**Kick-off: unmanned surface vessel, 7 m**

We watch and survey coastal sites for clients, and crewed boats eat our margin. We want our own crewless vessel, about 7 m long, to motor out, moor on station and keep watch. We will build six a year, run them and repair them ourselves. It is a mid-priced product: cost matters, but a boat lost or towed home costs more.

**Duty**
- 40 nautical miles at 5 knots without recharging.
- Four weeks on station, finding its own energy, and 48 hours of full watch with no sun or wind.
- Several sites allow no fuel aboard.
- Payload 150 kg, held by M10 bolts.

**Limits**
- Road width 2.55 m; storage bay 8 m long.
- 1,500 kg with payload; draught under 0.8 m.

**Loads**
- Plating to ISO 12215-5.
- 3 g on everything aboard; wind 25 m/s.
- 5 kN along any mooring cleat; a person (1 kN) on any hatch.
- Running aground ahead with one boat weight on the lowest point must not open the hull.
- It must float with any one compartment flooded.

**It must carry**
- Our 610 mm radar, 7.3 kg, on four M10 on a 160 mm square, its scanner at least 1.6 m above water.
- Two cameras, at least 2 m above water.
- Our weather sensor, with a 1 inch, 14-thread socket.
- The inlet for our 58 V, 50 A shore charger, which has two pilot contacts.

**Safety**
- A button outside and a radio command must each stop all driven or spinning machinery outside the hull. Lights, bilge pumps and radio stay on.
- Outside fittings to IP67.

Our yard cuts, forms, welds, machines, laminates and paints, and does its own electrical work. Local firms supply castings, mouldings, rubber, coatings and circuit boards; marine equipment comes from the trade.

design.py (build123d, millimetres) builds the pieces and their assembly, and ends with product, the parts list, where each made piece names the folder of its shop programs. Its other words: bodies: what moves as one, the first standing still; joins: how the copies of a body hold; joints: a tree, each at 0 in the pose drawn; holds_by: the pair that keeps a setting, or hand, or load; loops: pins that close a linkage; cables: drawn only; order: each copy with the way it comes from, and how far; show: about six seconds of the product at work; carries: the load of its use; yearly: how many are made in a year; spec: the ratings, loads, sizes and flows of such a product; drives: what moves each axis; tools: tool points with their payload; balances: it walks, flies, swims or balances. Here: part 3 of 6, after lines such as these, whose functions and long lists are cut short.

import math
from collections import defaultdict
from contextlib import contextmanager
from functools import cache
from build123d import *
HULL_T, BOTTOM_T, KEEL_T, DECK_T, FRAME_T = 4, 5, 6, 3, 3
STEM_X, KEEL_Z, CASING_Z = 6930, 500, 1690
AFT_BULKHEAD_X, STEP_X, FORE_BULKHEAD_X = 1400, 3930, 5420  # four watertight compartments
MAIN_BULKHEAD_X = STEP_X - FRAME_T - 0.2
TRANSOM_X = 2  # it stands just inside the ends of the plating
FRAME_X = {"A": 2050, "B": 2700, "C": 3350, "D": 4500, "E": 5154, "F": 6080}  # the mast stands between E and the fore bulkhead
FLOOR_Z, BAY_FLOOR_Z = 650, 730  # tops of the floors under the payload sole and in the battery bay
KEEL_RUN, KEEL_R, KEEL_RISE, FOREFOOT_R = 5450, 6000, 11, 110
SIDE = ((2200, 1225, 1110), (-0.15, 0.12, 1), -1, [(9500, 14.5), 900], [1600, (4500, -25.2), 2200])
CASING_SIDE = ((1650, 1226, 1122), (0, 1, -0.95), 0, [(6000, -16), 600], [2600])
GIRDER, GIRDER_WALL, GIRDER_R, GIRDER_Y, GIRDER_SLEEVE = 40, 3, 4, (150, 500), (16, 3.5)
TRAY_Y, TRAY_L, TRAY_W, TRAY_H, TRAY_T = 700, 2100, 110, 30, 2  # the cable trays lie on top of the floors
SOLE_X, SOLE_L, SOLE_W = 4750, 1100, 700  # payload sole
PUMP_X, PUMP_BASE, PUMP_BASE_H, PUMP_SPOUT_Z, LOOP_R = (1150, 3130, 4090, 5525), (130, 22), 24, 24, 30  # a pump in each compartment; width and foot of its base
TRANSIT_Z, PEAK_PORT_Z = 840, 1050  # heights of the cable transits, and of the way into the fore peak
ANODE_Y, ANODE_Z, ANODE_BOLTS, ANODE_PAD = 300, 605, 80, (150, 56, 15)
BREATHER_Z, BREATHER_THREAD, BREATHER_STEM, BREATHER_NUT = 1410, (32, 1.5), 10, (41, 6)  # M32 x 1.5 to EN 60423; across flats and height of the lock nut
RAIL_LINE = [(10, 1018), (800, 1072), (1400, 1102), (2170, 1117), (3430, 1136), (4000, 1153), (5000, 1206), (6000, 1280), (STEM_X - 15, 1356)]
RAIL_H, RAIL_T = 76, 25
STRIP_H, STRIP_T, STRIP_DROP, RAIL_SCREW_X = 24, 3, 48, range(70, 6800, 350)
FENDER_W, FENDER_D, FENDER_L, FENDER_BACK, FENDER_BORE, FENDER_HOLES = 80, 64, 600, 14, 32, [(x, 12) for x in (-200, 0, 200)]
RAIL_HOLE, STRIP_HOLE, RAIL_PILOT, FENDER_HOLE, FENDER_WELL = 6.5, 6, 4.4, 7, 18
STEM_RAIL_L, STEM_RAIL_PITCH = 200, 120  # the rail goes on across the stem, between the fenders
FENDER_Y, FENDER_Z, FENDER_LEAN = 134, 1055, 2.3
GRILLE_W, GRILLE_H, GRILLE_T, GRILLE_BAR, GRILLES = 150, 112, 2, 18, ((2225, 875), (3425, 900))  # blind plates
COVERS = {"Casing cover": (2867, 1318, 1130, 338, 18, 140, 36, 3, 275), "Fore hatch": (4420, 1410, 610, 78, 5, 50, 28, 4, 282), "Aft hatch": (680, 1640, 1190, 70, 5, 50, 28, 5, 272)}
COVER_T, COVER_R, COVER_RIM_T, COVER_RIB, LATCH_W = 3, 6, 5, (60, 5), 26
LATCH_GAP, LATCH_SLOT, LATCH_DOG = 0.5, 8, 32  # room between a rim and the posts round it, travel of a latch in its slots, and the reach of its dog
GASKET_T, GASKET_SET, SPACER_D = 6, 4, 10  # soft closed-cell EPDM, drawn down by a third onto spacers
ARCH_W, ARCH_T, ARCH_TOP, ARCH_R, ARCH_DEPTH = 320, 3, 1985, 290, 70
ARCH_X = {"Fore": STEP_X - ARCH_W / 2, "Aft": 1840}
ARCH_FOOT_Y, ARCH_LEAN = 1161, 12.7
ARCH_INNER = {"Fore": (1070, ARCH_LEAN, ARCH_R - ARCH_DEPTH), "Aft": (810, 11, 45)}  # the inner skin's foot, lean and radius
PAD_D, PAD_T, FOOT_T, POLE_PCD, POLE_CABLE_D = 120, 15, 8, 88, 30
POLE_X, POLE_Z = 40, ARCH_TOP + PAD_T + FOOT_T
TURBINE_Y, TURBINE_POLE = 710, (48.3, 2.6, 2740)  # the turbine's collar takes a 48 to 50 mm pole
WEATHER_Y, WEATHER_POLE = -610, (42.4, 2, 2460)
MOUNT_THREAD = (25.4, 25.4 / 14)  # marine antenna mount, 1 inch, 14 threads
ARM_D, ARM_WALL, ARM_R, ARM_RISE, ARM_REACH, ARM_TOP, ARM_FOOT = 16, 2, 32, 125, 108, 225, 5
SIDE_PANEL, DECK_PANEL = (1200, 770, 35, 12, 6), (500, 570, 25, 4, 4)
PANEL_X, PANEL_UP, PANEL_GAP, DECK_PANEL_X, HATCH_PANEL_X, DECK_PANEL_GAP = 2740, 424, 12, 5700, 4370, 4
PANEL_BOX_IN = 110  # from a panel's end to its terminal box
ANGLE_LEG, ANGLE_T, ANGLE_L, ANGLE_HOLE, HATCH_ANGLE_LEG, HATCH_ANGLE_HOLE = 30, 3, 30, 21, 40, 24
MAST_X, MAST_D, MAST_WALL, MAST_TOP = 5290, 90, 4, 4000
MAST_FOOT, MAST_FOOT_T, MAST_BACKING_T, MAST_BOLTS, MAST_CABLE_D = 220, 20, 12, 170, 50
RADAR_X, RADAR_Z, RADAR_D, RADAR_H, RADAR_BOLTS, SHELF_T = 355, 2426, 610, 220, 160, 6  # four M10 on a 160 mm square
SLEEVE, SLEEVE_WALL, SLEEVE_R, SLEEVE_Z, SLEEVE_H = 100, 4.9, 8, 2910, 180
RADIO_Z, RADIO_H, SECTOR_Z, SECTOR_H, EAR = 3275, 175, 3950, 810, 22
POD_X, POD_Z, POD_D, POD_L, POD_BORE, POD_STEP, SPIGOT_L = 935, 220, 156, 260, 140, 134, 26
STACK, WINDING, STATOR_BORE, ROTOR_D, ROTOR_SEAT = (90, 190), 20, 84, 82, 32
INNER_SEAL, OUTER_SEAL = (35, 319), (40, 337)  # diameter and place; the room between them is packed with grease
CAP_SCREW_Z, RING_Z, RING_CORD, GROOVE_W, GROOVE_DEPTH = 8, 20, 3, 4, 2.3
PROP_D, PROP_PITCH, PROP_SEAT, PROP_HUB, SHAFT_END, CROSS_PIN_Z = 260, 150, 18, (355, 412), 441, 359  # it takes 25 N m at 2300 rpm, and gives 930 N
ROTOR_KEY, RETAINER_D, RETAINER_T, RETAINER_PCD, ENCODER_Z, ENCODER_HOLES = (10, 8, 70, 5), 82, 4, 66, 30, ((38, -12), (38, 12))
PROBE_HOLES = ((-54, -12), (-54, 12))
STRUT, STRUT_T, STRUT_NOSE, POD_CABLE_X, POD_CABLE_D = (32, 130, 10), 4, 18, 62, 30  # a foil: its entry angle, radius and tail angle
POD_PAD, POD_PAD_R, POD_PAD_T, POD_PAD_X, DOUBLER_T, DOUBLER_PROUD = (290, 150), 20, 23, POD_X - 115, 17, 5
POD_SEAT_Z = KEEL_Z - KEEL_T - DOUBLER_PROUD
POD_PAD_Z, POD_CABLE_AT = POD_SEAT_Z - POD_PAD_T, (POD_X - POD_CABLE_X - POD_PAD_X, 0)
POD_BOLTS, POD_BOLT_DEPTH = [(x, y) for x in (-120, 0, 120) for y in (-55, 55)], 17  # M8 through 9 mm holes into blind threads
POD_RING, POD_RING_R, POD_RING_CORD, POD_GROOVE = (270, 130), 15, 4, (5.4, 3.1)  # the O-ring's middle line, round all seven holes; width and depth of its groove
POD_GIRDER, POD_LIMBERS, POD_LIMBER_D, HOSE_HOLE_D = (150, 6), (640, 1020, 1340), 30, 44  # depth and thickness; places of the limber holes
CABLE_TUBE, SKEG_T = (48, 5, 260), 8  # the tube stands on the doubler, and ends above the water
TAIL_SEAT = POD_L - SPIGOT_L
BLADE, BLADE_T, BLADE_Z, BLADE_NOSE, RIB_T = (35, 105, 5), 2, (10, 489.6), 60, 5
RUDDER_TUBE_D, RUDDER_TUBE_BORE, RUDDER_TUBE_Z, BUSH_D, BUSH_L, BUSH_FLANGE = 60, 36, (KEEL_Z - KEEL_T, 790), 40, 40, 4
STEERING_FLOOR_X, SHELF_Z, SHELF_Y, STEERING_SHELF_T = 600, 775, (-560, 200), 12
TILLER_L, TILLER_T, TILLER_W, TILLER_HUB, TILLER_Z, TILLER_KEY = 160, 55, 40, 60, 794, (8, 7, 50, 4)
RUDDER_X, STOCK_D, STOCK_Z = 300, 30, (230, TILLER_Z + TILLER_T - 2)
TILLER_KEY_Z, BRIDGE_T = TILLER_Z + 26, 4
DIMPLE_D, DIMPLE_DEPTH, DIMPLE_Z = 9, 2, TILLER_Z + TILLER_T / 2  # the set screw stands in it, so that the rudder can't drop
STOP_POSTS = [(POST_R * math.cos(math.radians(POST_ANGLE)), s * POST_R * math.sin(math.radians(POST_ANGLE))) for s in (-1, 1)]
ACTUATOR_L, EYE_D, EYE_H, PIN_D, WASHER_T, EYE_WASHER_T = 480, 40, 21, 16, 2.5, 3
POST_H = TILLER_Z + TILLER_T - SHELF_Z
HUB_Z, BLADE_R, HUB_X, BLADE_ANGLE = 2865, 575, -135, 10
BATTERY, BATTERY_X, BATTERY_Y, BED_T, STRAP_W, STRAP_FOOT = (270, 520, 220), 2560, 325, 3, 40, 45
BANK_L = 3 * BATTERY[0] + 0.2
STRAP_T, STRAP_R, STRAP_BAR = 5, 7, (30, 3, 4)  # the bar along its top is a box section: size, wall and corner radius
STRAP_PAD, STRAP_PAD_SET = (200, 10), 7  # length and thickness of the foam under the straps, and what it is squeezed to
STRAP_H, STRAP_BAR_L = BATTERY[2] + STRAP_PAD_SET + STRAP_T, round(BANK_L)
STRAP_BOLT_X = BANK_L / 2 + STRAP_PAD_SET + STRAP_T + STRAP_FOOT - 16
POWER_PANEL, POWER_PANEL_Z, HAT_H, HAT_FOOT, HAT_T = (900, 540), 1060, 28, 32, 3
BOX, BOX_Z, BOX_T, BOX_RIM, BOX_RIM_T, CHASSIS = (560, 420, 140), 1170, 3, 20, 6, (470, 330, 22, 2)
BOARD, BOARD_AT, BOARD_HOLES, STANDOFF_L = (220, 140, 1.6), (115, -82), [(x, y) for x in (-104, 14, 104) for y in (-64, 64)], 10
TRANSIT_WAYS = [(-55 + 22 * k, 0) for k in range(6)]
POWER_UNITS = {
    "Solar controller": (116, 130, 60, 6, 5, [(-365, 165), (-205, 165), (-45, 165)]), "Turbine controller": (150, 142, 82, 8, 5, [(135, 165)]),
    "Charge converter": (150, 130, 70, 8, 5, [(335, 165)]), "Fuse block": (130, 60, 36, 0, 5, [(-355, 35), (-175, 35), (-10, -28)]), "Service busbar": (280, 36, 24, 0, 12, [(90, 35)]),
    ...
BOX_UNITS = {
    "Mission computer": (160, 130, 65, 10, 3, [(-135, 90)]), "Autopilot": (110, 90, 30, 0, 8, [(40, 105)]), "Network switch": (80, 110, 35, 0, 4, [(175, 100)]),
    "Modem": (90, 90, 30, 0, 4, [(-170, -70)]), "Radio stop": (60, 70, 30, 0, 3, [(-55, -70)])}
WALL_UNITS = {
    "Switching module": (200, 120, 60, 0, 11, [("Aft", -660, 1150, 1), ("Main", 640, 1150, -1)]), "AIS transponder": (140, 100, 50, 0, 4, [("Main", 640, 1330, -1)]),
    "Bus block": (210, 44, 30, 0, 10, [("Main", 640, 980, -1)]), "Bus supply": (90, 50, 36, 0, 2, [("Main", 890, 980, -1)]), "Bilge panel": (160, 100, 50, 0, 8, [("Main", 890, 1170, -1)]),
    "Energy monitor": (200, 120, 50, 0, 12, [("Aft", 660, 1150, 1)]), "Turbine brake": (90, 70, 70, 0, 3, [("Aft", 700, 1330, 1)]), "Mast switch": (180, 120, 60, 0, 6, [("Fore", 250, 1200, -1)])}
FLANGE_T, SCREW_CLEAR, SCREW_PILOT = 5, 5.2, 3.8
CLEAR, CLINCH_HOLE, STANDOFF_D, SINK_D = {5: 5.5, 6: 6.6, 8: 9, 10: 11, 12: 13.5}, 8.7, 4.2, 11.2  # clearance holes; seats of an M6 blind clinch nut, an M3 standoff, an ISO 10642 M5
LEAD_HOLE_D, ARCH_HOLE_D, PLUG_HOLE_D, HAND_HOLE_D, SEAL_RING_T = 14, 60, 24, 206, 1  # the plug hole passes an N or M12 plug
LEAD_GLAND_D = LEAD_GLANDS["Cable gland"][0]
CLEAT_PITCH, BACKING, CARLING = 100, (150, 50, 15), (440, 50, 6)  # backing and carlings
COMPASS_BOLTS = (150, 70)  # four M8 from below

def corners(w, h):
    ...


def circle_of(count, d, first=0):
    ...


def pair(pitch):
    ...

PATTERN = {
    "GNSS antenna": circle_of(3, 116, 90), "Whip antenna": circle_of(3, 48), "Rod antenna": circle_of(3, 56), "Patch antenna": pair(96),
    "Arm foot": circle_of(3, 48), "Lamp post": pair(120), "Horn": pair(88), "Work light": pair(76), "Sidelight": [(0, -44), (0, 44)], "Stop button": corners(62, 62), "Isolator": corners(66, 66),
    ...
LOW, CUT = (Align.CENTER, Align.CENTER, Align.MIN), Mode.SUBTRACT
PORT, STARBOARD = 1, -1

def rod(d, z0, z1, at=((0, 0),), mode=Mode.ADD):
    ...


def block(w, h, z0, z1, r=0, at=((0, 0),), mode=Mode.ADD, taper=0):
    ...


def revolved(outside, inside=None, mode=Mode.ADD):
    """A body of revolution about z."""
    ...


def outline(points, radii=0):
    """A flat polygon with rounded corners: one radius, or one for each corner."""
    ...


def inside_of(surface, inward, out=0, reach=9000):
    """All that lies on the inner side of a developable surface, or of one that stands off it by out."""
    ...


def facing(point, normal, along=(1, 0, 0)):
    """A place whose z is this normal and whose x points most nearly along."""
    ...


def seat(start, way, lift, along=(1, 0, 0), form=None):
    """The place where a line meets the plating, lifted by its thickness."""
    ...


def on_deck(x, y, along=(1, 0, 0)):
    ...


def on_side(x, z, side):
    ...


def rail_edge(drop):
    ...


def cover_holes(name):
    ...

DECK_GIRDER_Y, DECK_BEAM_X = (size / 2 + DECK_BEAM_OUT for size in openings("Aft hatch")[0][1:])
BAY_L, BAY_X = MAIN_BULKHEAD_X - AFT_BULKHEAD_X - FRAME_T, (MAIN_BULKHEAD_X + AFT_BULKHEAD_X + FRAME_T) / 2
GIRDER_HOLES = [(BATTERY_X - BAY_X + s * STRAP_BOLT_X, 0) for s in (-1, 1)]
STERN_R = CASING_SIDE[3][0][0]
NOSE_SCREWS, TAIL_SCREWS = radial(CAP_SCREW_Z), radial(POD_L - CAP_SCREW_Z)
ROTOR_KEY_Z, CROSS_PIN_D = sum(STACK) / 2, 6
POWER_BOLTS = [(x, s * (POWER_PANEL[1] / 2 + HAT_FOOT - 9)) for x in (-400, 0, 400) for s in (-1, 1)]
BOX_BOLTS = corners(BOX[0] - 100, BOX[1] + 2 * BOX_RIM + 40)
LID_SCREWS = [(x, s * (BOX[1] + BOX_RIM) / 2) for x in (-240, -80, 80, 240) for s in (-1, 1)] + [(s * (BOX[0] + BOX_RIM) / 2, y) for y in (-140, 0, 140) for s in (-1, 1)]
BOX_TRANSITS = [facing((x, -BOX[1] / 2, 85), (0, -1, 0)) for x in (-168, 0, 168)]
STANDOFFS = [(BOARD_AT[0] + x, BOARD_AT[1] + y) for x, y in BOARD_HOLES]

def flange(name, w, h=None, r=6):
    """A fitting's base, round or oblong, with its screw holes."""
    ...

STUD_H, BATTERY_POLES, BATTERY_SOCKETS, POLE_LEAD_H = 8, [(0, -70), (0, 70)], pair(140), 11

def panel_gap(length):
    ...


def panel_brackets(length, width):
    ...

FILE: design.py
def make_pad_eye():
    with BuildPart() as eye:
        with Locations(Pos(0, 0, 20) * Rot(90, 0, 0)):
            Torus(21, 4.5)
        block(60, 20, -10, 0, mode=CUT)
        flange("Pad eye", 84, 28, 12)
    return eye.part


def make_hatch_latch():  # its dog screws up and turns aside; drawn shut as one piece
    grip = GASKET_SET + COVER_RIM_T
    with BuildPart() as latch:
        block(50, LATCH_W, 0, FLANGE_T, 6)
        with BuildSketch(), Locations(*PATTERN["Hatch latch"]):
            SlotCenterToCenter(LATCH_SLOT, SCREW_CLEAR, rotation=90)
        extrude(amount=FLANGE_T, mode=CUT)
        block(20, LATCH_W, FLANGE_T, 46, 4, taper=4)  # its taper leads the lid in
        block(16, LATCH_DOG, grip, grip + 9, 3, [(0, -LATCH_DOG / 2)])
        with Locations(Pos(0, 0, 44) * Rot(-8, 0, 0)):
            rod(10, 0, 46)
            block(9, 52, 40, 50, 4)
    return latch.part


def make_charge_inlet():
    with BuildPart() as inlet:
        flange("Charge inlet", 124)
        revolved([(88, FLANGE_T), (82, 20)])
        rod(50, -45, 0)
    return inlet.part


def make_inlet_cap():
    with BuildPart() as cap:
        revolved([(64, 20), (64, 27), (56, 31)])
    return cap.part


def make_satellite_compass():
    with BuildPart() as compass:
        with BuildSketch():
            SlotOverall(236, 116)
        with BuildSketch(Plane.XY.offset(88)):
            SlotOverall(320, 170)
        loft()
        block(520, 236, 88, 130, 112)
        fillet(compass.edges().group_by(Axis.Z)[-1], 18)
        rod(8, 0, 20, corners(*COMPASS_BOLTS), CUT)
    return compass.part


def make_gnss_antenna():
    with BuildPart() as antenna:
        flange("GNSS antenna", 130)
        revolved([(102, FLANGE_T), (102, 16), (0, 42, 75)])
    return antenna.part


def make_whip_antenna():
    with BuildPart() as antenna:
        flange("Whip antenna", 62)
        revolved([(30, FLANGE_T), (26, 50), (10, 70), (5, 850)])
    return antenna.part


def make_rod_base():
    with BuildPart() as base:
        flange("Rod antenna", 70)
        rod(38, FLANGE_T, 180)
        rod(26, 150, 180, mode=CUT)
    return base.part


def make_rod_antenna():
    with BuildPart() as antenna:
        revolved([(25.9, 150), (25.9, 180), (24, 368), (14, 376)])
    return antenna.part


def make_can_antenna():
    """z = 0 is the floor of its socket."""
    with BuildPart() as antenna:
        revolved([(36, -36), (36, 55), (112, 62), (112, 205), (84, 220, 16)])
        rod(ARM_D + 0.4, -36, 0, mode=CUT)
        with Locations(Pos(0, 0, -18) * Rot(0, -90, 0)):
            rod(6, 0, 20, mode=CUT)
    return antenna.part


def make_patch_antenna():
    with BuildPart() as antenna:
        flange("Patch antenna", 112, 34, 14)
        rod(16, FLANGE_T, 215)
        rod(30, 150, 185)
        with Locations(Pos(0, 40, 232) * Rot(30, 0, 0)):
            block(70, 130, -8, 14, 14)
    return antenna.part


def make_lamp_post():
    with BuildPart() as post:
        flange("Lamp post", 136, 40, 16)
        rod(18, FLANGE_T, 232)
        with Locations((0, 42, 0)):
            revolved([(124, 228), (124, 238), (84, 250), (84, 275), (60, 300), (30, 308)])
    return post.part


def make_lamp_lens():
    with BuildPart() as lens, Locations((0, 50, 0)):
        revolved([(56, 145), (72, 155), (72, 228)])
    return lens.part


def make_small_housing(name, w, h, d):
    with BuildPart() as housing:
        flange(name, w + 34, h)
        block(w, h, FLANGE_T, d, 8)
        fillet(housing.edges().group_by(Axis.Z)[-1], 5)
    return housing.part


def make_work_light():
    with BuildPart() as light:
        add(make_small_housing("Work light", 58, 44, 46))
        with Locations(Pos(0, 0, 24) * Rot(90, 0, 0)):
            rod(12, 20, 60)  # breather
    return light.part


def make_puck(name, d, h):
    with BuildPart() as puck:
        flange(name, d + 28, 24, 10)
        revolved([(d, 0), (d, h - 8), (d - 14, h, 9)])
    return puck.part


def make_sidelight_body():
    with BuildPart() as body:
        flange("Sidelight", 74, 102, 14)
        block(74, 74, FLANGE_T, 22, 10)
    return body.part


def make_sidelight_lens():
    with BuildPart() as lens:
        block(60, 64, 22, 48, 14)
        fillet(lens.edges().group_by(Axis.Z)[-1], 10)
    return lens.part


def make_weather_sensor():
    """z = 0 is the floor of its 1 inch socket."""
    with BuildPart() as sensor:
        revolved([(34, -22), (40, 8), (72, 22), (72, 58), (60, 64)])
        rod(7, 60, 84, circle_of(4, 52, 45))
        revolved([(62, 80), (72, 86), (72, 108), (56, 116)])
        rod(MOUNT_THREAD[0], -22, 0, mode=CUT)
    return sensor.part


CAMERA_GLAND = Pos(0, -SLEEVE_H / 2, 38) * Rot(90, 0, 0)  # the tip of the gland under a junction box


def make_camera_box():
    with BuildPart() as box:
        flange("Camera box", SLEEVE - 16, SLEEVE_H)
        block(SLEEVE - 2, SLEEVE_H - 36, FLANGE_T, 52, 8)
        with Locations(CAMERA_GLAND):
            rod(16, -20, 0)
    return box.part


def make_camera():
    """It looks along z from its ball joint; y is up."""
    with BuildPart() as camera:
        revolved([(30, 8), (44, 16), (60, 40)])
        Sphere(16)
        block(98, 92, 40, 185, 14)
        block(106, 6, 60, 215, 2, [(0, 48)])  # sunshield
        block(80, 72, 180, 185, 10, mode=CUT)
    return camera.part


def make_camera_window():
    with BuildPart() as window:
        block(80, 72, 180, 183, 10)
        rod(40, 183, 186)
    return window.part


RADIO_PLUGS, AERIAL_PITCH = Pos(0, RADIO_H / 2 + 50, 28) * Rot(-90, 0, 0), 56  # the tips of the two N plugs on its roof


def make_radio_unit():
    with BuildPart() as radio:
        flange("Radio unit", 36, RADIO_H + 2 * EAR + 20)
        block(88, RADIO_H, FLANGE_T, 42, 5)
        block(170, 10, FLANGE_T, 62, 3, [(0, RADIO_H / 2 + 4)])  # sun roof
        with Locations(Pos(0, -RADIO_H / 2, 26) * Rot(90, 0, 0)):
            rod(20, 0, 55, pair(50))
        with Locations(RADIO_PLUGS):
            rod(16, -42, 0, pair(AERIAL_PITCH))
    return radio.part


def make_sector_antenna():
    with BuildPart() as antenna:
        flange("Sector antenna", 36, SECTOR_H + 2 * EAR + 20)
        block(116, SECTOR_H, FLANGE_T, 34, 4)
        rod(28, 34, 38)
        with Locations(Pos(0, -SECTOR_H / 2, 20) * Rot(90, 0, 0)):
            rod(12, 0, 30, pair(AERIAL_PITCH))
    return antenna.part


def make_radar_base():
    with BuildPart() as base:
        revolved([(0, 0), (380, 0), (420, 36), (RADAR_D - 20, 52), (RADAR_D, 60), (RADAR_D, 86)], [(0, 22), (396, 22), (416, 40), (RADAR_D - 26, 56), (RADAR_D - 8, 64), (RADAR_D - 8, 86)])
        rod(110, 22, 80)  # gear motor and heading sensor
        block(120, 180, 22, 50, 6, [(-120, 0)])  # transceiver
        rod(20.1, 40, 80, mode=CUT)
        rod(30, 40, 50, mode=CUT)
        rod(10, 0, 18, corners(RADAR_BOLTS, RADAR_BOLTS), CUT)
    return base.part


def make_radome():
    with BuildPart() as dome:
        revolved([(RADAR_D, 86), (RADAR_D - 8, 140), (RADAR_D - 150, RADAR_H - 4, 78), (0, RADAR_H)], [(RADAR_D - 6, 86), (RADAR_D - 14, 140), (RADAR_D - 190, RADAR_H - 7), (0, RADAR_H - 3)])
    return dome.part


def make_radar_scanner():
    with BuildPart() as scanner:
        revolved([(29, 40.2), (29, 49.8), (20, 49.8), (20, 80.2), (70, 80.2), (70, 96)])
        block(24, 520, 94, 160, 4)
    return scanner.part


# ---- wind turbine
POLE_END, YAW_BEARINGS = TURBINE_POLE[2] - HUB_Z, (-112, -84)
ALONG_X = Rot(0, 90, 0)


def make_yaw_spindle():
    with BuildPart() as spindle:
        revolved([(70, POLE_END - 55), (70, POLE_END + 9), (31, POLE_END + 9), (31, YAW_BEARINGS[0]), (25, YAW_BEARINGS[0]), (25, -30)],
                 [(TURBINE_POLE[0] + 0.4, POLE_END - 55), (TURBINE_POLE[0] + 0.4, POLE_END), (16, POLE_END), (16, -30)])
        with Locations(*COLLAR_SCREWS):
            rod(8, -12, 0, mode=CUT)
    return spindle.part


COLLAR_SCREWS = [Rot(0, 0, 200) * Pos(TURBINE_POLE[0] / 2 + 12, 0, POLE_END - down) * ALONG_X for down in (14, 42)]


def make_slip_ring():
    with BuildPart() as rings:
        rod(34, YAW_BEARINGS[1] + 12, -32)
        for z in (-66, -55, -44):
            rod(38, z, z + 6)
        rod(25, -80, -30, mode=CUT)
    return rings.part


def make_turbine_body():
    rows = ((-62, 0, 136, 136), (-20, 0, 134, 132), (30, 3, 122, 114), (85, 11, 92, 78), (145, 21, 60, 46), (220, 24, 52, 28), (290, 22, 48, 18), (352, 14, 30, 10))  # x, rise, height, width
    with BuildPart() as body:
        add(Solid.make_loft([Plane.YZ.offset(x).location * Pos(0, z) * Rot(0, 0, 90) * Wire([Edge.make_ellipse(h / 2, w / 2 - 0.01)]) for x, z, h, w in rows]))
        extrude(Plane.XZ * outline([(95, 20), (120, 44), (172, 62), (362, 340), (450, 336), (336, 50), (358, -2), (190, 4)], [0, 0, 90, 14, 10, 60, 3, 0]), 4, both=True)
        rod(68, POLE_END + 11, -40)
        with Locations(ALONG_X):
            rod(120, -62, -36, mode=CUT)
            rod(28, -36, -28, mode=CUT)
        rod(47, POLE_END + 11, YAW_BEARINGS[1] + 12, mode=CUT)
        rod(44, YAW_BEARINGS[1] + 12, -10, mode=CUT)
    return body.part


def make_generator_housing():
    with BuildPart() as housing, Locations(ALONG_X):
        revolved([(116, -120), (136, -104, 24), (136, -62)], [(24, -120), (24, -116), (40, -116), (40, -104), (120, -100), (120, -62)])
    return housing.part


def make_generator_stator():
    with BuildPart() as stator, Locations(ALONG_X):
        revolved([(104, -96), (112, -84), (120, -84), (120, -52), (112, -52), (104, -40)], [(78, -96), (72, -84), (72, -52), (78, -40)])
    return stator.part


def make_generator_rotor():
    with BuildPart() as rotor, Locations(ALONG_X):
        revolved([(17, HUB_X - 12), (17, -104), (22, -104), (22, -84), (70, -84), (70, -52), (16, -52), (16, -36), (12, -36), (12, -28.5)])
    return rotor.part


def blade_places():
    return [Pos(HUB_X, 0, 0) * Rot(180 - BLADE_ANGLE + 120 * k, 0, 0) for k in range(3)]


def make_turbine_hub():
    with BuildPart() as hub:
        with Locations(ALONG_X):
            revolved([(0, HUB_X - 76), (128, HUB_X - 12, 72), (128, HUB_X + 12)], [(0, HUB_X - 12), (17, HUB_X - 12), (17, HUB_X + 12)])
        with Locations(*blade_places()):
            block(10, 44, 30, 70, mode=CUT)
    return hub.part


def aerofoil(chord, thick):
    upper, lower = ([(0.4 * chord, 0), (0.33 * chord, k * 0.7), (0.1 * chord, k), (-0.3 * chord, k * 0.55), (-0.6 * chord, k * 0.1)] for k in (0.6 * thick, -0.4 * thick))
    return Face(Wire([Edge.make_spline([Vector(p) for p in upper[::-1] + lower[1:]]), Edge.make_line(lower[-1], upper[-1])]))


def make_turbine_blade():
    rows = ((66, 60, 12, 8), (105, 92, 12, 18), (200, 70, 9, 12), (350, 46, 6, 7), (500, 30, 4, 4), (BLADE_R, 18, 3, 2))  # radius, chord, thickness, twist
    sections = [Pos(0, 0, r) * Rot(0, 0, 90 + twist) * aerofoil(chord, thick) for r, chord, thick, twist in rows]
    with BuildPart() as blade:
        loft(sections)
        block(10, 44, 30, 72)
    return blade.part

# ================================================================ where each copy stands, in the order of assembly
AT, HOLES, MOVING, JOINS, ORDER = defaultdict(list), defaultdict(list), defaultdict(list), [], []
HERE, FLIP, UP, DOWN = Location(), Rot(180, 0, 0), (0, 0, 1), (0, 0, -1)


def xyz(v):
    return [round(c, 4) for c in Vector(v)]


def point(at, *local):
    return (at * Pos(*local)).position


def spread(at, points, z=0):
    return [at * Pos(x, y, z) for x, y in points]


def stand(piece, *places, body=None):
    """New copies of a piece at these places; gives their names."""
    names = [f"{piece}-{len(AT[piece]) + k + 1}" for k in range(len(places))]
    AT[piece] += places
    if body:
        MOVING[body] += names
    return names


def put(names, way=UP, travel=200, path=None, **words):
    ORDER.append({"put": names, **({"path": [xyz(move) for move in path]} if path else {"from": xyz(way), "travel": travel}), **words})


def fit(piece, *places, way=None, body=None, below=None, **words):
    """Copies that go in along their own z, unless a way or a path is given. Below deck they come one by one through a hatch, at that height."""
    names, steps = stand(piece, *places, body=body), defaultdict(list)
    for name, at in zip(names, places):
        direction = Vector(way or at.z_axis.direction)
        if below:
            put([name], path=by_hatch(at, direction * words.get("travel", 200), below))
        else:
            steps[tuple(xyz(direction))].append(name)
    for direction, copies in steps.items():
        put(copies, direction, **words)
    return names


def join(kind, these, *others):
    JOINS.extend([a, b, kind] for a in these for b in sum(others, []))
    return these

@contextmanager
def built_aside(name, **words):
    first = len(ORDER)
    yield
    ORDER[first:] = [{"group": name, "steps": ORDER[first:]}]
    put(["@" + name], **words)


def holes(host, at, points, d, depth=8):
    HOLES[host] += [(place, d, depth) for place in spread(at, points)]


def plate_under(host, at):
    sided = host in ("Side plate", "Casing side", "Shoulder")
    return [f"{'Port' if at.position.Y > 0 else 'Starboard'} {host.lower()}-1" if sided else f"{host}-1"]


def bedded(these, on):
    """Whatever pierces the shell or a bulkhead is set in marine sealant."""
    return join("glue", these, on)


def screw_down(pattern, fitting, host, at, hole=0, thickness=FLANGE_T, below=None, path=None):
    """Tapping screws round a fitting's flange, with their pilots and its middle hole in the plate."""
    screws = fit("Fitting screw", *spread(at, PATTERN[pattern], thickness), travel=120 if below else 80, below=below, path=path)
    if host:
        holes(host, at, PATTERN[pattern], SCREW_PILOT)
        holes(host, at, [(0, 0)] * bool(hole), hole)
        bedded(screws, bedded(fitting, plate_under(host, at)))


def mount(piece, host, at, hole=0, parts=(), below=None, travel=120, thickness=FLANGE_T, path=None):
    names = [name for p in (piece, *parts) for name in stand(p, at)]
    put(names, at.z_axis.direction, travel, by_hatch(at, at.z_axis.direction * travel, below) if below else path)
    screw_down(piece, names[:1], host, at, hole, thickness, below, path)
    return names


def line_hole(piece, host, at, d=LEAD_HOLE_D, **words):
    """A hole in a plate, and the rubber that is pushed into it."""
    holes(host, at, [(0, 0)], d)
    join("press", fit(piece, at, **words), plate_under(host, at))


def seal_hole(host, at, thickness, gland_way, nut_way):
    """A gland on this face of a plate, and its lock nut on the other."""
    holes(host, at, [(0, 0)], LEAD_GLAND_D + 0.3)
    bedded(fit("Cable gland", at, **gland_way), plate_under(host, at))
    fit("Gland nut", at * Pos(0, 0, -thickness) * FLIP, **nut_way)


def bolt_through(bolt, nut, at, points, head, grip, outside=False):
    bolts = fit(bolt, *spread(at, points, head), below=not outside and HEADROOM)
    fit(nut, *(p * FLIP for p in spread(at, points, -grip)), travel=40, below=HEADROOM)
    return bolts


def by_hatch(at, first, height, offset=(0, 0)):
    """The way out of the boat: one or more first moves, up or down to a height, across to the compartment's hatch, and out."""
    moves = [Vector(move) for move in (first if isinstance(first, list) else [first])]
    start = sum(moves, at.position)
    hatch = COVER_AT["Aft hatch" if start.X < AFT_BULKHEAD_X else "Casing cover" if start.X < STEP_X else "Fore hatch"].position + Vector(offset)
    moves += [Vector(0, 0, height - start.Z), Vector(hatch.X - start.X, hatch.Y - start.Y, 0), Vector(0, 0, 1500)]
    return [move for move in moves if move.length > 1]


def by_port(at, first, middle=0):
    """The way out of the fore peak, through the inspection port, for a piece whose middle lies so far above its origin."""
    return by_hatch(at, [at.z_axis.direction * first, (0, -at.position.Y, 0)], PEAK_PORT_Z - middle)


COVER_AT = {name: on_deck(sizes[0], 0, (0, 1, 0) if name == "Aft hatch" else (1, 0, 0)) for name, sizes in COVERS.items()}
HEADROOM, LOW_HEADROOM = 980, 960  # heights at which things pass freely below deck
MAST, MAST_SEAT = Pos(MAST_X, 0, 0), on_deck(MAST_X, 0)
MAST_HEEL = MAST_SEAT * Pos(0, 0, MAST_FOOT_T)
RUDDER, POD, POD_SEAT = Pos(RUDDER_X, 0, 0), facing((POD_X, 0, POD_Z), (-1, 0, 0), UP), Pos(POD_PAD_X, 0, POD_SEAT_Z)
SIDES = (("Port", PORT), ("Starboard", STARBOARD))

# Screws in tapped holes get a medium threadlocker, and all nuts have nylon inserts.
# ---- the hull is welded upright on its keel: MIG, tight seams. Afterwards the seats of the rudder bushes are bored in line, the pod's doubler is faced,
# and the screw holes of deck and sides are drilled through the rail strips, latches and covers that they take.
keel = fit("Keel plate", HERE)
frames = [join("weld", fit(f"Frame {letter}", HERE, travel=1500), keel) for letter in FRAME_X]
FROM_AFT = [(0, 0, 250), (-5500, 0, 0)]
join("weld", fit("Payload sole", Pos(SOLE_X, 0, FLOOR_Z), path=FROM_AFT), *frames[3:5])
girders = join("weld", fit("Girder", *(Pos(BAY_X, s * y, BAY_FLOOR_Z - GIRDER / 2) for s in (PORT, STARBOARD) for y in GIRDER_Y), path=FROM_AFT), *frames[:3])
for girder, at in zip(girders, AT["Girder"]):
    join("weld", fit("Girder sleeve", *spread(at, GIRDER_HOLES), travel=60), [girder])
join("weld", fit("Cable tray", *(Pos(BAY_X, s * TRAY_Y, BAY_FLOOR_Z) for s in (PORT, STARBOARD)), path=FROM_AFT), *frames[:3])
bulkheads = [join("weld", fit(f"{name} bulkhead", HERE, travel=1500), keel) for name in ("Aft", "Main", "Fore")]
join("weld", girders, *bulkheads[:2])
steering_floor = join("weld", fit("Steering floor", HERE), keel)
doubler = join("weld", fit("Pod doubler", POD_SEAT), keel)  # from both sides
STANDPIPE = POD_SEAT * Pos(*POD_CABLE_AT, DOUBLER_T)
join("weld", fit("Cable tube", STANDPIPE), doubler)
join("weld", fit("Pod girder", *(Pos(0, s * (POD_PAD[1] + POD_GIRDER[1]) / 2, KEEL_Z) for s in (PORT, STARBOARD))), keel, doubler, steering_floor, bulkheads[0])


def on_keel(x, length):
    """The place of a flat foot that stands on the keel plate with both its ends."""
    aft, fore = (Vector(end, 0, KEEL_Z + KEEL_R - math.sqrt(KEEL_R ** 2 - max(end - KEEL_RUN, 0) ** 2)) for end in (x - length / 2, x + length / 2))
    return facing((aft + fore) / 2, (fore - aft).cross(Vector(0, 1, 0)))


PUMPS = [on_keel(x, PUMP_BASE[0] + 2 * (PUMP_BASE[1] + HAT_T)) for x in PUMP_X]
join("weld", fit("Pump base", *PUMPS), keel)
rudder_tube = join("weld", fit("Rudder tube", RUDDER * Pos(0, 0, RUDDER_TUBE_Z[0])), keel)
holes("Keel plate", RUDDER * Pos(0, 0, KEEL_Z), [(0, 0)], RUDDER_TUBE_D + 0.4)
bottoms = {s: join("weld", fit(f"{n} bottom plate", HERE, way=(0.2, s, -0.6), travel=600), keel, *bulkheads, *frames, steering_floor) for n, s in SIDES}
transom = join("weld", fit("Transom", HERE, travel=900), keel, *bottoms.values())
ANODES = [facing((TRANSOM_X, s * ANODE_Y, ANODE_Z), (-1, 0, 0), (0, 1, 0)) for s in (PORT, STARBOARD)]
join("weld", fit("Anode pad", *ANODES), transom)
shelf = join("weld", fit("Steering shelf", RUDDER * Pos(0, 0, SHELF_Z), travel=600), rudder_tube, steering_floor, transom)
ANCHOR = RUDDER * Pos(TILLER_L, -ACTUATOR_L, SHELF_Z)
posts = join("weld", fit("Steering post", *spread(RUDDER, STOP_POSTS, SHELF_Z), ANCHOR), shelf)
sides = {s: join("weld", fit(f"{n} side plate", HERE, way=(0, s, 0), travel=600), bottoms[s], keel, transom, *bulkheads, *frames, steering_floor) for n, s in SIDES}

BOW_CLEATS = {s: on_deck(6440, s * 368, (1, -0.47 * s, 0)) for s in (PORT, STARBOARD)}
STERN_CLEATS = {s: on_deck(760, s * 1060) for s in (PORT, STARBOARD)}
STERN_SAG = BACKING[0] ** 2 / 8 / STERN_R  # the flat backing bridges the rolled plate, and the gap is filled with epoxy


def back_cleat(at, plate, carling, sag=0):
    backing = join("weld", fit("Cleat backing", at * Pos(0, 0, -DECK_T - sag) * FLIP), plate)
    beside = [at * Pos(0, s * (BACKING[1] + CARLING[2]) / 2, -DECK_T) * Rot(90, 0, 0) for s in (-1, 1)]
    join("weld", fit(carling, *beside, way=-at.z_axis.direction), plate, backing)


with built_aside("deck", travel=1500):
    deck = fit("Deck plate", HERE)
    for name, at in COVER_AT.items():
        join("weld", fit(f"{name} coaming", at), deck)
        holes("Deck plate", at, cover_holes(name), CLINCH_HOLE)
    mast_backing = join("weld", fit("Mast backing", MAST_SEAT * Pos(0, 0, -DECK_T) * FLIP), deck)
    at = on_deck(COVERS["Aft hatch"][0], 0) * Pos(0, 0, -DECK_T)
    deck_girders = join("weld", fit("Deck girder", *spread(at, [(0, DECK_GIRDER_Y), (0, -DECK_GIRDER_Y)]), way=-at.z_axis.direction, travel=900), deck)
    join("weld", fit("Deck beam", *spread(at, pair(2 * DECK_BEAM_X)), way=-at.z_axis.direction, travel=900), deck, deck_girders)
join("weld", deck, keel, *sides.values(), transom, *bulkheads, *frames)  # it meets the sides ahead of the shoulders
join("weld", mast_backing, frames[4], bulkheads[2])
join("weld", deck_girders, transom, bulkheads[0])
casings, shoulders = {}, {}
for n, s in SIDES:
    with built_aside(f"{n.lower()} casing side", way=(0, s, 1), travel=600):
        casings[s] = fit(f"{n} casing side", HERE)
        back_cleat(STERN_CLEATS[s], casings[s], "Stern carling", STERN_SAG)
    join("weld", casings[s], sides[s], deck, transom, *bulkheads[:2], *frames[:3])
    with built_aside(f"{n.lower()} shoulder", way=(0.3, s, 1.5), travel=600):
        shoulders[s] = fit(f"{n} shoulder", HERE)
        back_cleat(BOW_CLEATS[s], shoulders[s], "Bow carling")
    join("weld", shoulders[s], sides[s], deck, *bulkheads[1:], *frames[3:5])  # the main bulkhead closes the step up to the casing
ARCH = {which: Pos(x, 0, ARCH_TOP) for which, x in ARCH_X.items()}
POLES = {"Turbine": ARCH["Aft"] * Pos(-POLE_X, TURBINE_Y, 0), "Weather": ARCH["Fore"] * Pos(POLE_X, WEATHER_Y, 0)}
PADS = {}
for which, pole in zip(("Aft", "Fore"), POLES.values()):
    lining = join("weld", fit(f"{which} arch lining", HERE, travel=900), *casings.values())
    with built_aside(f"{which.lower()} arch skin", travel=900):
        skin = fit(f"{which} arch skin", HERE)
        join("weld", fit("Pole backing", pole * Pos(0, 0, -ARCH_T - PAD_T) * Rot(0, 0, 180 * (which == "Fore")), way=DOWN, travel=900), skin)
    join("weld", skin, *casings.values())
    for end, name in ((1, "front"), (-1, "back")):
        join("weld", fit(f"{which} arch {name}", HERE, path=[(end * 5, 0, 0), (0, 0, 900)]), lining, skin, *casings.values())
    PADS[which] = join("weld", fit("Pole pad", pole), skin)
    holes(f"{which} arch skin", pole, circle_of(4, POLE_PCD, 45), CLEAR[8])
    holes(f"{which} arch skin", pole, [(0, 0)], POLE_CABLE_D)
ARCH_FEET = {(which, s): on_deck(ARCH_X[which], s * (ARCH_FOOT_Y + ARCH_INNER["Fore"][0]) / 2) for which in ARCH for s in (PORT, STARBOARD)}
PANELS = [(on_deck(PANEL_X, s * (CASING_SIDE[0][1] - PANEL_UP / math.hypot(1, CASING_SIDE[1][2]))), "Side", SIDE_PANEL, casings[s], "Casing side") for s in (PORT, STARBOARD)]
PANELS.append((on_deck(DECK_PANEL_X, 0), "Deck", DECK_PANEL, deck, "Deck plate"))
for at, _, sizes, plate, _ in PANELS:
    join("weld", fit("Panel bracket", *(at * p for p in panel_brackets(*sizes[:2]))), plate)

# ---- pumps, sounder, anodes and bulkhead fittings
for name, at in COVER_AT.items():  # the nuts are squeezed in from the opening; the plate flows into an undercut that is not drawn
    join("press", fit("Clinch nut", *(p * FLIP for p in spread(at, cover_holes(name), -DECK_T)), travel=20, below=HEADROOM), deck)
for at in ARCH_FEET.values():
    holes("Casing side", at, [(0, 0)], ARCH_HOLE_D)
    join("press", fit("Arch bush", at * Pos(0, 0, -DECK_T - 3) * FLIP, travel=80, below=HEADROOM), plate_under("Casing side", at))
PUMPS = [at * Pos(0, 0, PUMP_BASE_H) for at in PUMPS]
for at in PUMPS[:3]:
    mount("Bilge pump", None, at, below=LOW_HEADROOM)
mount("Bilge pump", None, PUMPS[3], path=by_port(PUMPS[3], 120, 55))
OUTLETS = [facing((TRANSOM_X, 500, 900), (-1, 0, 0), UP), on_side(3640, 990, PORT), on_side(PUMP_X[2], 1000, PORT), on_side(5620, 1060, PORT)]
for at, host in zip(OUTLETS, ("Transom", "Side plate", "Side plate", "Side plate")):
    mount("Bilge outlet", host, at, 20)
SOUNDER = Pos(3440, 0, KEEL_Z)
holes("Keel plate", SOUNDER, [(0, 0)], 52)
bedded(fit("Depth transducer", SOUNDER * Pos(0, 0, -KEEL_T), way=DOWN), keel)
fit("Transducer nut", SOUNDER, travel=1500)
for at in ANODES:
    fit("Hull anode", at * Pos(0, 0, ANODE_PAD[2]))
    fit("Bolt M8x20", *spread(at, pair(ANODE_BOLTS), ANODE_PAD[2] + 8))


def on_bulkhead(name, y, z, face):
    x = {"Aft": AFT_BULKHEAD_X, "Main": MAIN_BULKHEAD_X, "Fore": FORE_BULKHEAD_X}[name]
    return facing((x + FRAME_T * (face > 0), y, z), (face, 0, 0), (0, face, 0))


TRANSITS = {(name, s): on_bulkhead(name, s * TRAY_Y, TRANSIT_Z, face) for name, face in (("Aft", 1), ("Main", -1)) for s in (PORT, STARBOARD)}
for (name, s), at in TRANSITS.items():
    mount("Cable transit", f"{name} bulkhead", at, below=HEADROOM)
    holes(f"{name} bulkhead", at, TRANSIT_WAYS, 18)
UNIT_AT = {name: [on_bulkhead(*place) for place in sizes[-1]] for name, sizes in WALL_UNITS.items()}
for name, sizes in WALL_UNITS.items():
    for (bulkhead, *_), at in zip(sizes[-1], UNIT_AT[name]):
        mount(name, f"{bulkhead} bulkhead", at, below=HEADROOM)
LOOP_PLACES = [("Aft", 560, 1330, -1), ("Main", 400, 1450, -1), ("Main", 500, 1450, 1)]  # a loop for each pump, 660 or more above the water
for place in LOOP_PLACES:
    mount("Vented loop", f"{place[0]} bulkhead", on_bulkhead(*place), below=HEADROOM, travel=60)
PEAK_LOOP, PEAK_TRANSIT = on_bulkhead("Fore", 290, 1400, 1), on_bulkhead("Fore", -250, 1300, -1)
mount("Vented loop", "Fore bulkhead", PEAK_LOOP, path=by_port(PEAK_LOOP, 60, -32))
mount("Cable transit", "Fore bulkhead", PEAK_TRANSIT, below=HEADROOM)
holes("Fore bulkhead", PEAK_TRANSIT, TRANSIT_WAYS, 18)
for name, face in (("Aft", 1), ("Fore", -1)):
    at = on_bulkhead(name, 0, BREATHER_Z, face)
    nut = at * Pos(0, 0, -FRAME_T) * FLIP
    holes(f"{name} bulkhead", at, [(0, 0)], BREATHER_THREAD[0] + 0.5)
    bedded(fit("Breather", at, travel=60, below=HEADROOM), plate_under(f"{name} bulkhead", at))
    fit("Breather nut", nut, path=by_port(nut, 40) if name == "Fore" else by_hatch(nut, (-40, 0, 0), HEADROOM))

# ---- steering
TUBE_TOP, TUBE_HEEL = RUDDER * Pos(0, 0, RUDDER_TUBE_Z[1]), RUDDER * Pos(0, 0, RUDDER_TUBE_Z[0]) * FLIP
join("press", fit("Rudder seal", TUBE_TOP * Pos(0, 0, -BUSH_L - 1) * FLIP, way=UP, travel=80, below=LOW_HEADROOM), rudder_tube)
join("press", fit("Rudder bush", TUBE_TOP, travel=60, below=LOW_HEADROOM) + fit("Rudder bush", TUBE_HEEL), rudder_tube)
with built_aside("rudder", way=DOWN, travel=900):
    stock = fit("Rudder stock", RUDDER, body="rudder")
    ribs = join("weld", fit("Rudder rib", *(RUDDER * Pos(0, 0, z) for z in (sum(BLADE_Z) / 2, BLADE_Z[1] - RIB_T)), travel=700, body="rudder"), stock)  # TIG
    skins = [fit("Rudder skin", RUDDER * Pos(0, 0, sum(BLADE_Z) / 2) * turn, way=(0, s, 0), body="rudder") for turn, s in ((HERE, 1), (FLIP, -1))]
    join("weld", *skins, ribs)
    join("weld", skins[1], ribs)
    join("weld", fit("Rudder sole", RUDDER * Pos(0, 0, BLADE_Z[0]), way=DOWN, body="rudder"), *skins)
TILLER = RUDDER * Pos(0, 0, TILLER_Z)
fit("Tiller key", RUDDER * facing((STOCK_D / 2 - TILLER_KEY[3], 0, TILLER_KEY_Z), (1, 0, 0), (0, 1, 0)), travel=30, body="rudder", below=LOW_HEADROOM)
tiller = fit("Tiller", TILLER, path=by_hatch(TILLER, (0, 0, 70), LOW_HEADROOM, (-TILLER_L / 2, 0)), body="rudder")
fit("Set screw M8x16", TILLER * Pos(0, STOCK_D / 2 - DIMPLE_DEPTH + 16, TILLER_T / 2) * Rot(-90, 0, 0), travel=30, body="rudder", below=LOW_HEADROOM)
join("glue", fit("Sensor magnet", RUDDER * Pos(0, 0, STOCK_Z[1]), travel=30, body="rudder", below=LOW_HEADROOM), stock)
POST_TOPS = spread(TILLER, STOP_POSTS, TILLER_T)
fit("Washer M12", *POST_TOPS, travel=30, below=LOW_HEADROOM)
BRIDGE = TILLER * Pos(0, 0, TILLER_T + WASHER_T)
fit("Sensor bridge", BRIDGE, travel=30, below=LOW_HEADROOM)
fit("Bolt M10x40", *spread(BRIDGE, STOP_POSTS, BRIDGE_T), travel=50, below=LOW_HEADROOM)
RUDDER_SENSOR = BRIDGE * Pos(0, 0, BRIDGE_T) * Rot(0, 0, 90)
mount("Rudder sensor", None, RUDDER_SENSOR, below=LOW_HEADROOM)
EYES = [ANCHOR * Pos(0, 0, POST_H), TILLER * Pos(TILLER_L, 0, TILLER_T)]
for at, body in zip(EYES, (None, "rudder")):
    fit("Washer M16", at, travel=30, body=body, below=LOW_HEADROOM)
ACTUATOR = EYES[0] * Pos(0, 0, EYE_WASHER_T + EYE_H / 2) * Rot(0, 0, 90)
put(stand("Actuator case", ACTUATOR, body="actuator") + stand("Actuator rod", ACTUATOR, body="ram"), path=by_hatch(ACTUATOR, (0, 0, 60), LOW_HEADROOM, (0, -ACTUATOR_L / 2)))
for at, body in zip(EYES, (None, "rudder")):
    fit("Eye pin", at, travel=70, body=body, below=LOW_HEADROOM)

# ---- pod drive
with built_aside("pod", way=DOWN, travel=500):
    housing = fit("Pod housing", POD)
    join("weld", fit("Pod skeg", Pos(POD_X, 0, 0), way=DOWN), housing)
    strut = [join("weld", fit(f"{n} strut skin", HERE, way=(0, s, 1)), housing) for n, s in SIDES]
    join("weld", *strut)
    join("weld", fit("Pod pad", POD_SEAT * Pos(0, 0, -POD_PAD_T)), *strut)  # after this, the last weld, the pad is faced and the housing bored to size
    join("press", fit("Pod bush", Pos(POD_X - POD_CABLE_X, 0, POD_Z + POD_BORE / 2 + 0.2) * FLIP, path=[(0, 0, -60), (200, 0, 0)]), housing)
    join("glue", fit("Motor stator", POD, way=(1, 0, 0), travel=260), housing)
    with built_aside("shaft line", way=(-1, 0, 0), travel=320):
        shaft = fit("Pod shaft", POD, body="propeller")
        at = POD * Pos(0, 0, TAIL_SEAT)
        fit("Bearing retainer", at * FLIP, way=(-1, 0, 0), travel=240)
        put(join("press", stand("Tail bearing inner ring", at, body="propeller"), shaft) + stand("Tail bearing outer ring", at), (-1, 0, 0), 240)
        join("snap", fit("Tail circlip", at * Pos(0, 0, 15), travel=240, body="propeller"), shaft)
        with built_aside("tail", way=(-1, 0, 0), travel=240):
            tail = fit("Tail cap", POD)
            fit("Tail O-ring", POD * Pos(0, 0, POD_L - RING_Z), way=(1, 0, 0), travel=30)
        fit("Screw M5x12", *spread(at * FLIP, circle_of(4, RETAINER_PCD), RETAINER_T), travel=30)
        fit("Rotor key", POD * facing((ROTOR_SEAT / 2 - ROTOR_KEY[3], 0, ROTOR_KEY_Z), (1, 0, 0), (0, 1, 0)), travel=30, body="propeller")
        fit("Motor rotor", POD, way=(1, 0, 0), body="propeller")
        join("snap", fit("Rotor circlip", POD * Pos(0, 0, STACK[0] - 1.5), way=(1, 0, 0), travel=100, body="propeller"), shaft)
        join("glue", fit("Encoder ring", POD * Pos(0, 0, ENCODER_Z), way=(1, 0, 0), travel=40, body="propeller"), shaft)
        at = POD * Pos(0, 0, SPIGOT_L - 14)
        put(join("press", stand("Nose bearing inner ring", at, body="propeller"), shaft) + stand("Nose bearing outer ring", at), (1, 0, 0), 40)
        for seal, (_, z) in (("Inner shaft seal", INNER_SEAL), ("Shaft seal", OUTER_SEAL)):
            join("press", fit(seal, POD * Pos(0, 0, z), travel=140), tail)
    fit("Cap screw", *(POD * at for at in TAIL_SCREWS), travel=30)
    with built_aside("nose", way=(1, 0, 0), travel=80):
        fit("Nose cap", POD)
        fit("Encoder head", POD * Pos(0, 0, SPIGOT_L), travel=30)
        fit("Leak probe", POD * Pos(0, 0, SPIGOT_L), travel=30)
        fit("Screw M3x8", *spread(POD, ENCODER_HOLES + PROBE_HOLES, SPIGOT_L + 3), travel=20)
        fit("Nose O-ring", POD * Pos(0, 0, RING_Z), travel=40)
    fit("Cap screw", *(POD * at for at in NOSE_SCREWS), travel=30)
    fit("Thrust washer", POD * Pos(0, 0, PROP_HUB[0] - 3), travel=120, body="propeller")
    join("press", fit("Drive pin", POD * Pos(0, 0, CROSS_PIN_Z) * Rot(0, 90, 0) * Pos(0, 0, -20), way=DOWN, travel=50, body="propeller"), shaft)  # m6 in H7; the hub shuts it in
    fit("Propeller", POD, travel=120, body="propeller")
    fit("Washer M12", POD * Pos(0, 0, PROP_HUB[1]), travel=50, body="propeller")
    fit("Nut M12", POD * Pos(0, 0, PROP_HUB[1] + WASHER_T), travel=50, body="propeller")
    fit("Shaft anode", POD * Pos(0, 0, PROP_HUB[1]), travel=50, body="propeller")
    fit("Pod gasket", POD_SEAT * Pos(0, 0, -POD_GROOVE[1]), travel=30)
fit("Seal ring", *spread(POD_SEAT, POD_BOLTS, DOUBLER_T), below=LOW_HEADROOM)
fit("Bolt M8x30", *spread(POD_SEAT, POD_BOLTS, DOUBLER_T + SEAL_RING_T), below=LOW_HEADROOM)
GLAND = STANDPIPE * Pos(0, 0, CABLE_TUBE[2])
fit("Pod gland", GLAND, travel=60, below=LOW_HEADROOM)

# ---- power panel, electronics box and batteries
POWER = on_bulkhead("Aft", 0, POWER_PANEL_Z, 1)
UNIT_AT |= {name: spread(POWER, sizes[-1], HAT_H) for name, sizes in POWER_UNITS.items()}
with built_aside("power panel", path=by_hatch(POWER, (40, 0, 0), POWER_PANEL_Z)):
    bedded(fit("Power panel", POWER), bulkheads[0])
    for name in POWER_UNITS:
        for at in UNIT_AT[name]:
            mount(name, None, at, parts=["Controller fan"] * (name == "Motor controller"))
holes("Aft bulkhead", POWER, POWER_BOLTS, CLEAR[6])
bolt_through("Bolt M6x16", "Nut M6", POWER, POWER_BOLTS, HAT_T, FRAME_T)
BOX_AT = on_bulkhead("Main", 0, BOX_Z, -1)
CHASSIS_AT, RIM_AT = BOX_AT * Pos(0, 0, BOX_T + CHASSIS[2]), BOX_AT * Pos(0, 0, BOX_T + BOX[2])
BOARD_PLACE = CHASSIS_AT * Pos(*BOARD_AT, STANDOFF_L - CHASSIS[3])
UNIT_AT |= {name: spread(CHASSIS_AT, sizes[-1]) for name, sizes in BOX_UNITS.items()}
with built_aside("electronics box", path=by_hatch(BOX_AT, (-40, 0, 0), BOX_Z)):
    with built_aside("chassis"):
        chassis = fit("Box chassis", BOX_AT * Pos(0, 0, BOX_T))
        join("press", fit("Standoff", *spread(CHASSIS_AT, STANDOFFS, -CHASSIS[3]), way=(1, 0, 0), travel=15), chassis)
    back = join("weld", fit("Box back", BOX_AT, way=(1, 0, 0)), chassis)
    wall = join("weld", fit("Box wall", BOX_AT * Pos(0, 0, BOX_T)), back)
    join("weld", fit("Box rim", RIM_AT), wall)
    for at in BOX_TRANSITS:
        bedded(mount("Cable transit", None, BOX_AT * at), wall)
    for name in BOX_UNITS:
        mount(name, None, UNIT_AT[name][0])
    fit("Stop board", BOARD_PLACE)
    fit("Screw M3x6", *spread(BOARD_PLACE, BOARD_HOLES, BOARD[2]), travel=20)
    fit("Box gasket", RIM_AT * Pos(0, 0, BOX_RIM_T))
    fit("Gasket spacer", *spread(RIM_AT, LID_SCREWS, BOX_RIM_T), travel=20)
    fit("Box lid", RIM_AT * Pos(0, 0, BOX_RIM_T + GASKET_SET))
    fit("Screw M5x16", *spread(RIM_AT, LID_SCREWS, BOX_RIM_T + GASKET_SET + BOX_T), travel=25)
holes("Main bulkhead", BOX_AT, BOX_BOLTS, CLEAR[6])
bedded(back, bulkheads[1])
bolt_through("Bolt M6x16", "Nut M6", BOX_AT, BOX_BOLTS, BOX_T, FRAME_T)
CELLS = {}
for s in (PORT, STARBOARD):
    bed = Pos(BATTERY_X, s * BATTERY_Y, BAY_FLOOR_Z)
    fit("Battery bed", bed, path=by_hatch(bed, (0, 0, 50), 1050))
    CELLS[s] = [bed * Pos(k * BATTERY[0], 0, BED_T) for k in (-1, 0, 1)]
    for at in CELLS[s]:
        fit("Service battery" if s == PORT and at is not CELLS[s][0] else "Propulsion battery", at, path=by_hatch(at, (0, 0, 50), 1050))
    for y in GIRDER_Y:
        at = Pos(BATTERY_X, s * y, BAY_FLOOR_Z + BED_T)
        with built_aside(f"strap {len(AT['Battery strap']) + 1}", path=by_hatch(at, (0, 0, 50), 1050)):
            strap = fit("Battery strap", at)
            join("weld", fit("Strap bar", at * Pos(0, 0, STRAP_H + STRAP_BAR[0] / 2)), strap)  # stitched along both sides and at its ends
            tops = [at * Pos(k * BATTERY[0], 0, BATTERY[2] + STRAP_PAD_SET) * FLIP for k in (-1, 0, 1)]
            ends = [at * Pos(end * (BANK_L / 2 + STRAP_PAD_SET), 0, BATTERY[2] / 2) * Rot(0, -90 * end, 0) for end in (-1, 1)]
            join("glue", fit("Strap pad", *tops, *ends, way=DOWN, travel=300), strap)
        fit("Bolt M8x60", *spread(at, pair(2 * STRAP_BOLT_X), STRAP_T), travel=300, below=1100)
        for end, nut in zip((-1, 1), spread(at, pair(2 * STRAP_BOLT_X), -BED_T - GIRDER)):
            fit("Nut M8", nut * FLIP, path=by_hatch(nut, [(0, 0, -22), (40 * end, 0, 0), (0, s * (BATTERY_Y - y) / 3, 0)], 1050))
    for k, at in enumerate(CELLS[s]):
        battery = f"Service battery-{k}" if s == PORT and k else f"Propulsion battery-{k + 1 + (s == STARBOARD)}"
        for cover, sign in (("Plus pole cover", 1), ("Minus pole cover", -1)):
            join("press", fit(cover, at * Pos(0, s * sign * BATTERY_POLES[1][1], BATTERY[2]), travel=50, below=1050), [battery])

# ---- solar panels, rails, fenders and deck gear
PANEL_LEADS = []


def lead_of(at, sizes):
    """The place under a panel's terminal box."""
    return at * Pos(sizes[0] / 2 - PANEL_BOX_IN, 0, 0)


def under_panel(at, sizes, depth):
    """The place of a panel's gland: it hangs inside, where its cap nut can be tightened once the panel lies over it."""
    return lead_of(at, sizes) * Pos(0, 0, -depth) * FLIP


def lay_panel(at, name, sizes, rise=0):
    lifted = at * Pos(0, 0, rise + panel_gap(sizes[0]))
    frame = stand(f"{name} panel frame", lifted)
    put(frame + join("glue", stand(f"{name} panel cells", lifted), frame), at.z_axis.direction)
    fit("Fitting screw", *(at * p * Pos(0, 0, rise + ANGLE_HOLE) * Rot(90, 0, 0) for p in panel_brackets(*sizes[:2])), travel=25)
    PANEL_LEADS.append(lead_of(lifted, sizes) * Pos(0, 0, sizes[2] - 18))


for at, name, sizes, _, host in PANELS:
    inside = under_panel(at, sizes, DECK_T)
    seal_hole(host, inside, DECK_T, {"path": by_port(inside, 60) if name == "Deck" else by_hatch(inside, inside.z_axis.direction * 200, 1200)}, {"travel": 30})
    lay_panel(at, name, sizes)
mount("Inspection port", "Fore bulkhead", on_bulkhead("Fore", 0, PEAK_PORT_Z, -1), HAND_HOLE_D, below=HEADROOM)  # the way into the fore peak
for n, s in SIDES:
    rail = bedded(fit(f"{n} rub rail", HERE, way=(0, s, 0)), sides[s])
    strip = bedded(fit(f"{n} rail strip", HERE, way=(0, s, 0)), rail)
    line, skin = rail_edge(STRIP_DROP + STRIP_H / 2), inside_of(SIDE, -1)
    for x in RAIL_SCREW_X:
        z = line.intersect(Plane.YZ.offset(x)).vertex().Z
        at = seat((x, 2000, z), (0, -1, 0), HULL_T + RAIL_T + STRIP_T, form=skin)
        at = facing((at.position.X, s * at.position.Y, at.position.Z), (at.z_axis.direction.X, s * at.z_axis.direction.Y, at.z_axis.direction.Z))
        for host, d in (("Rail strip", STRIP_HOLE), ("Rub rail", RAIL_HOLE), ("Side plate", RAIL_PILOT)):
            holes(host, at, [(0, 0)], d, 52)
        bedded(fit("Rail screw", at, travel=50), strip)
    at = facing((STEM_X + KEEL_T, s * FENDER_Y, FENDER_Z), (1, 0, 0), (0, 0, s)) * Rot(0, 0, -s * FENDER_LEAN)
    holes("Keel plate", at, FENDER_HOLES, 5.1)
    fender = bedded(fit("Stem fender", at), keel)
    bedded(fit("Fender screw", *spread(at, FENDER_HOLES, FENDER_BACK), travel=80), fender)
    for x, z in GRILLES:
        at = on_side(x, z, s) * Rot(0, 0, 180 * (s == PORT))
        grille = bedded(fit("Side grille", at), sides[s])
        fit("Grille bar", at * Pos(0, (GRILLE_H - GRILLE_BAR) / 2, GRILLE_T))
        holes("Side plate", at, PATTERN["Side grille"], SCREW_PILOT)
        bedded(fit("Fitting screw", *(at * Pos(u, v, GRILLE_T * (1 + (v > 0))) for u, v in PATTERN["Side grille"]), travel=80), grille)
STEM_RAIL = facing((STEM_X + KEEL_T, 0, RAIL_LINE[-1][1] - STRIP_DROP - STRIP_H / 2), (1, 0, 0), (0, 1, 0))
holes("Keel plate", STEM_RAIL, pair(STEM_RAIL_PITCH), RAIL_PILOT)
rail = bedded(fit("Stem rail", STEM_RAIL), keel)
strip = bedded(fit("Stem strip", STEM_RAIL * Pos(0, 0, RAIL_T)), rail)
bedded(fit("Rail screw", *spread(STEM_RAIL, pair(STEM_RAIL_PITCH), RAIL_T + STRIP_T), travel=50), strip)

for host, cleats in (("Shoulder", BOW_CLEATS), ("Casing side", STERN_CLEATS)):
    for at in cleats.values():
        holes(host, at, pair(CLEAT_PITCH), CLEAR[10])
        cleat = bedded(fit("Cleat", at), plate_under(host, at))
        bedded(fit("Cleat screw", *spread(at, pair(CLEAT_PITCH), 55), travel=90), cleat)
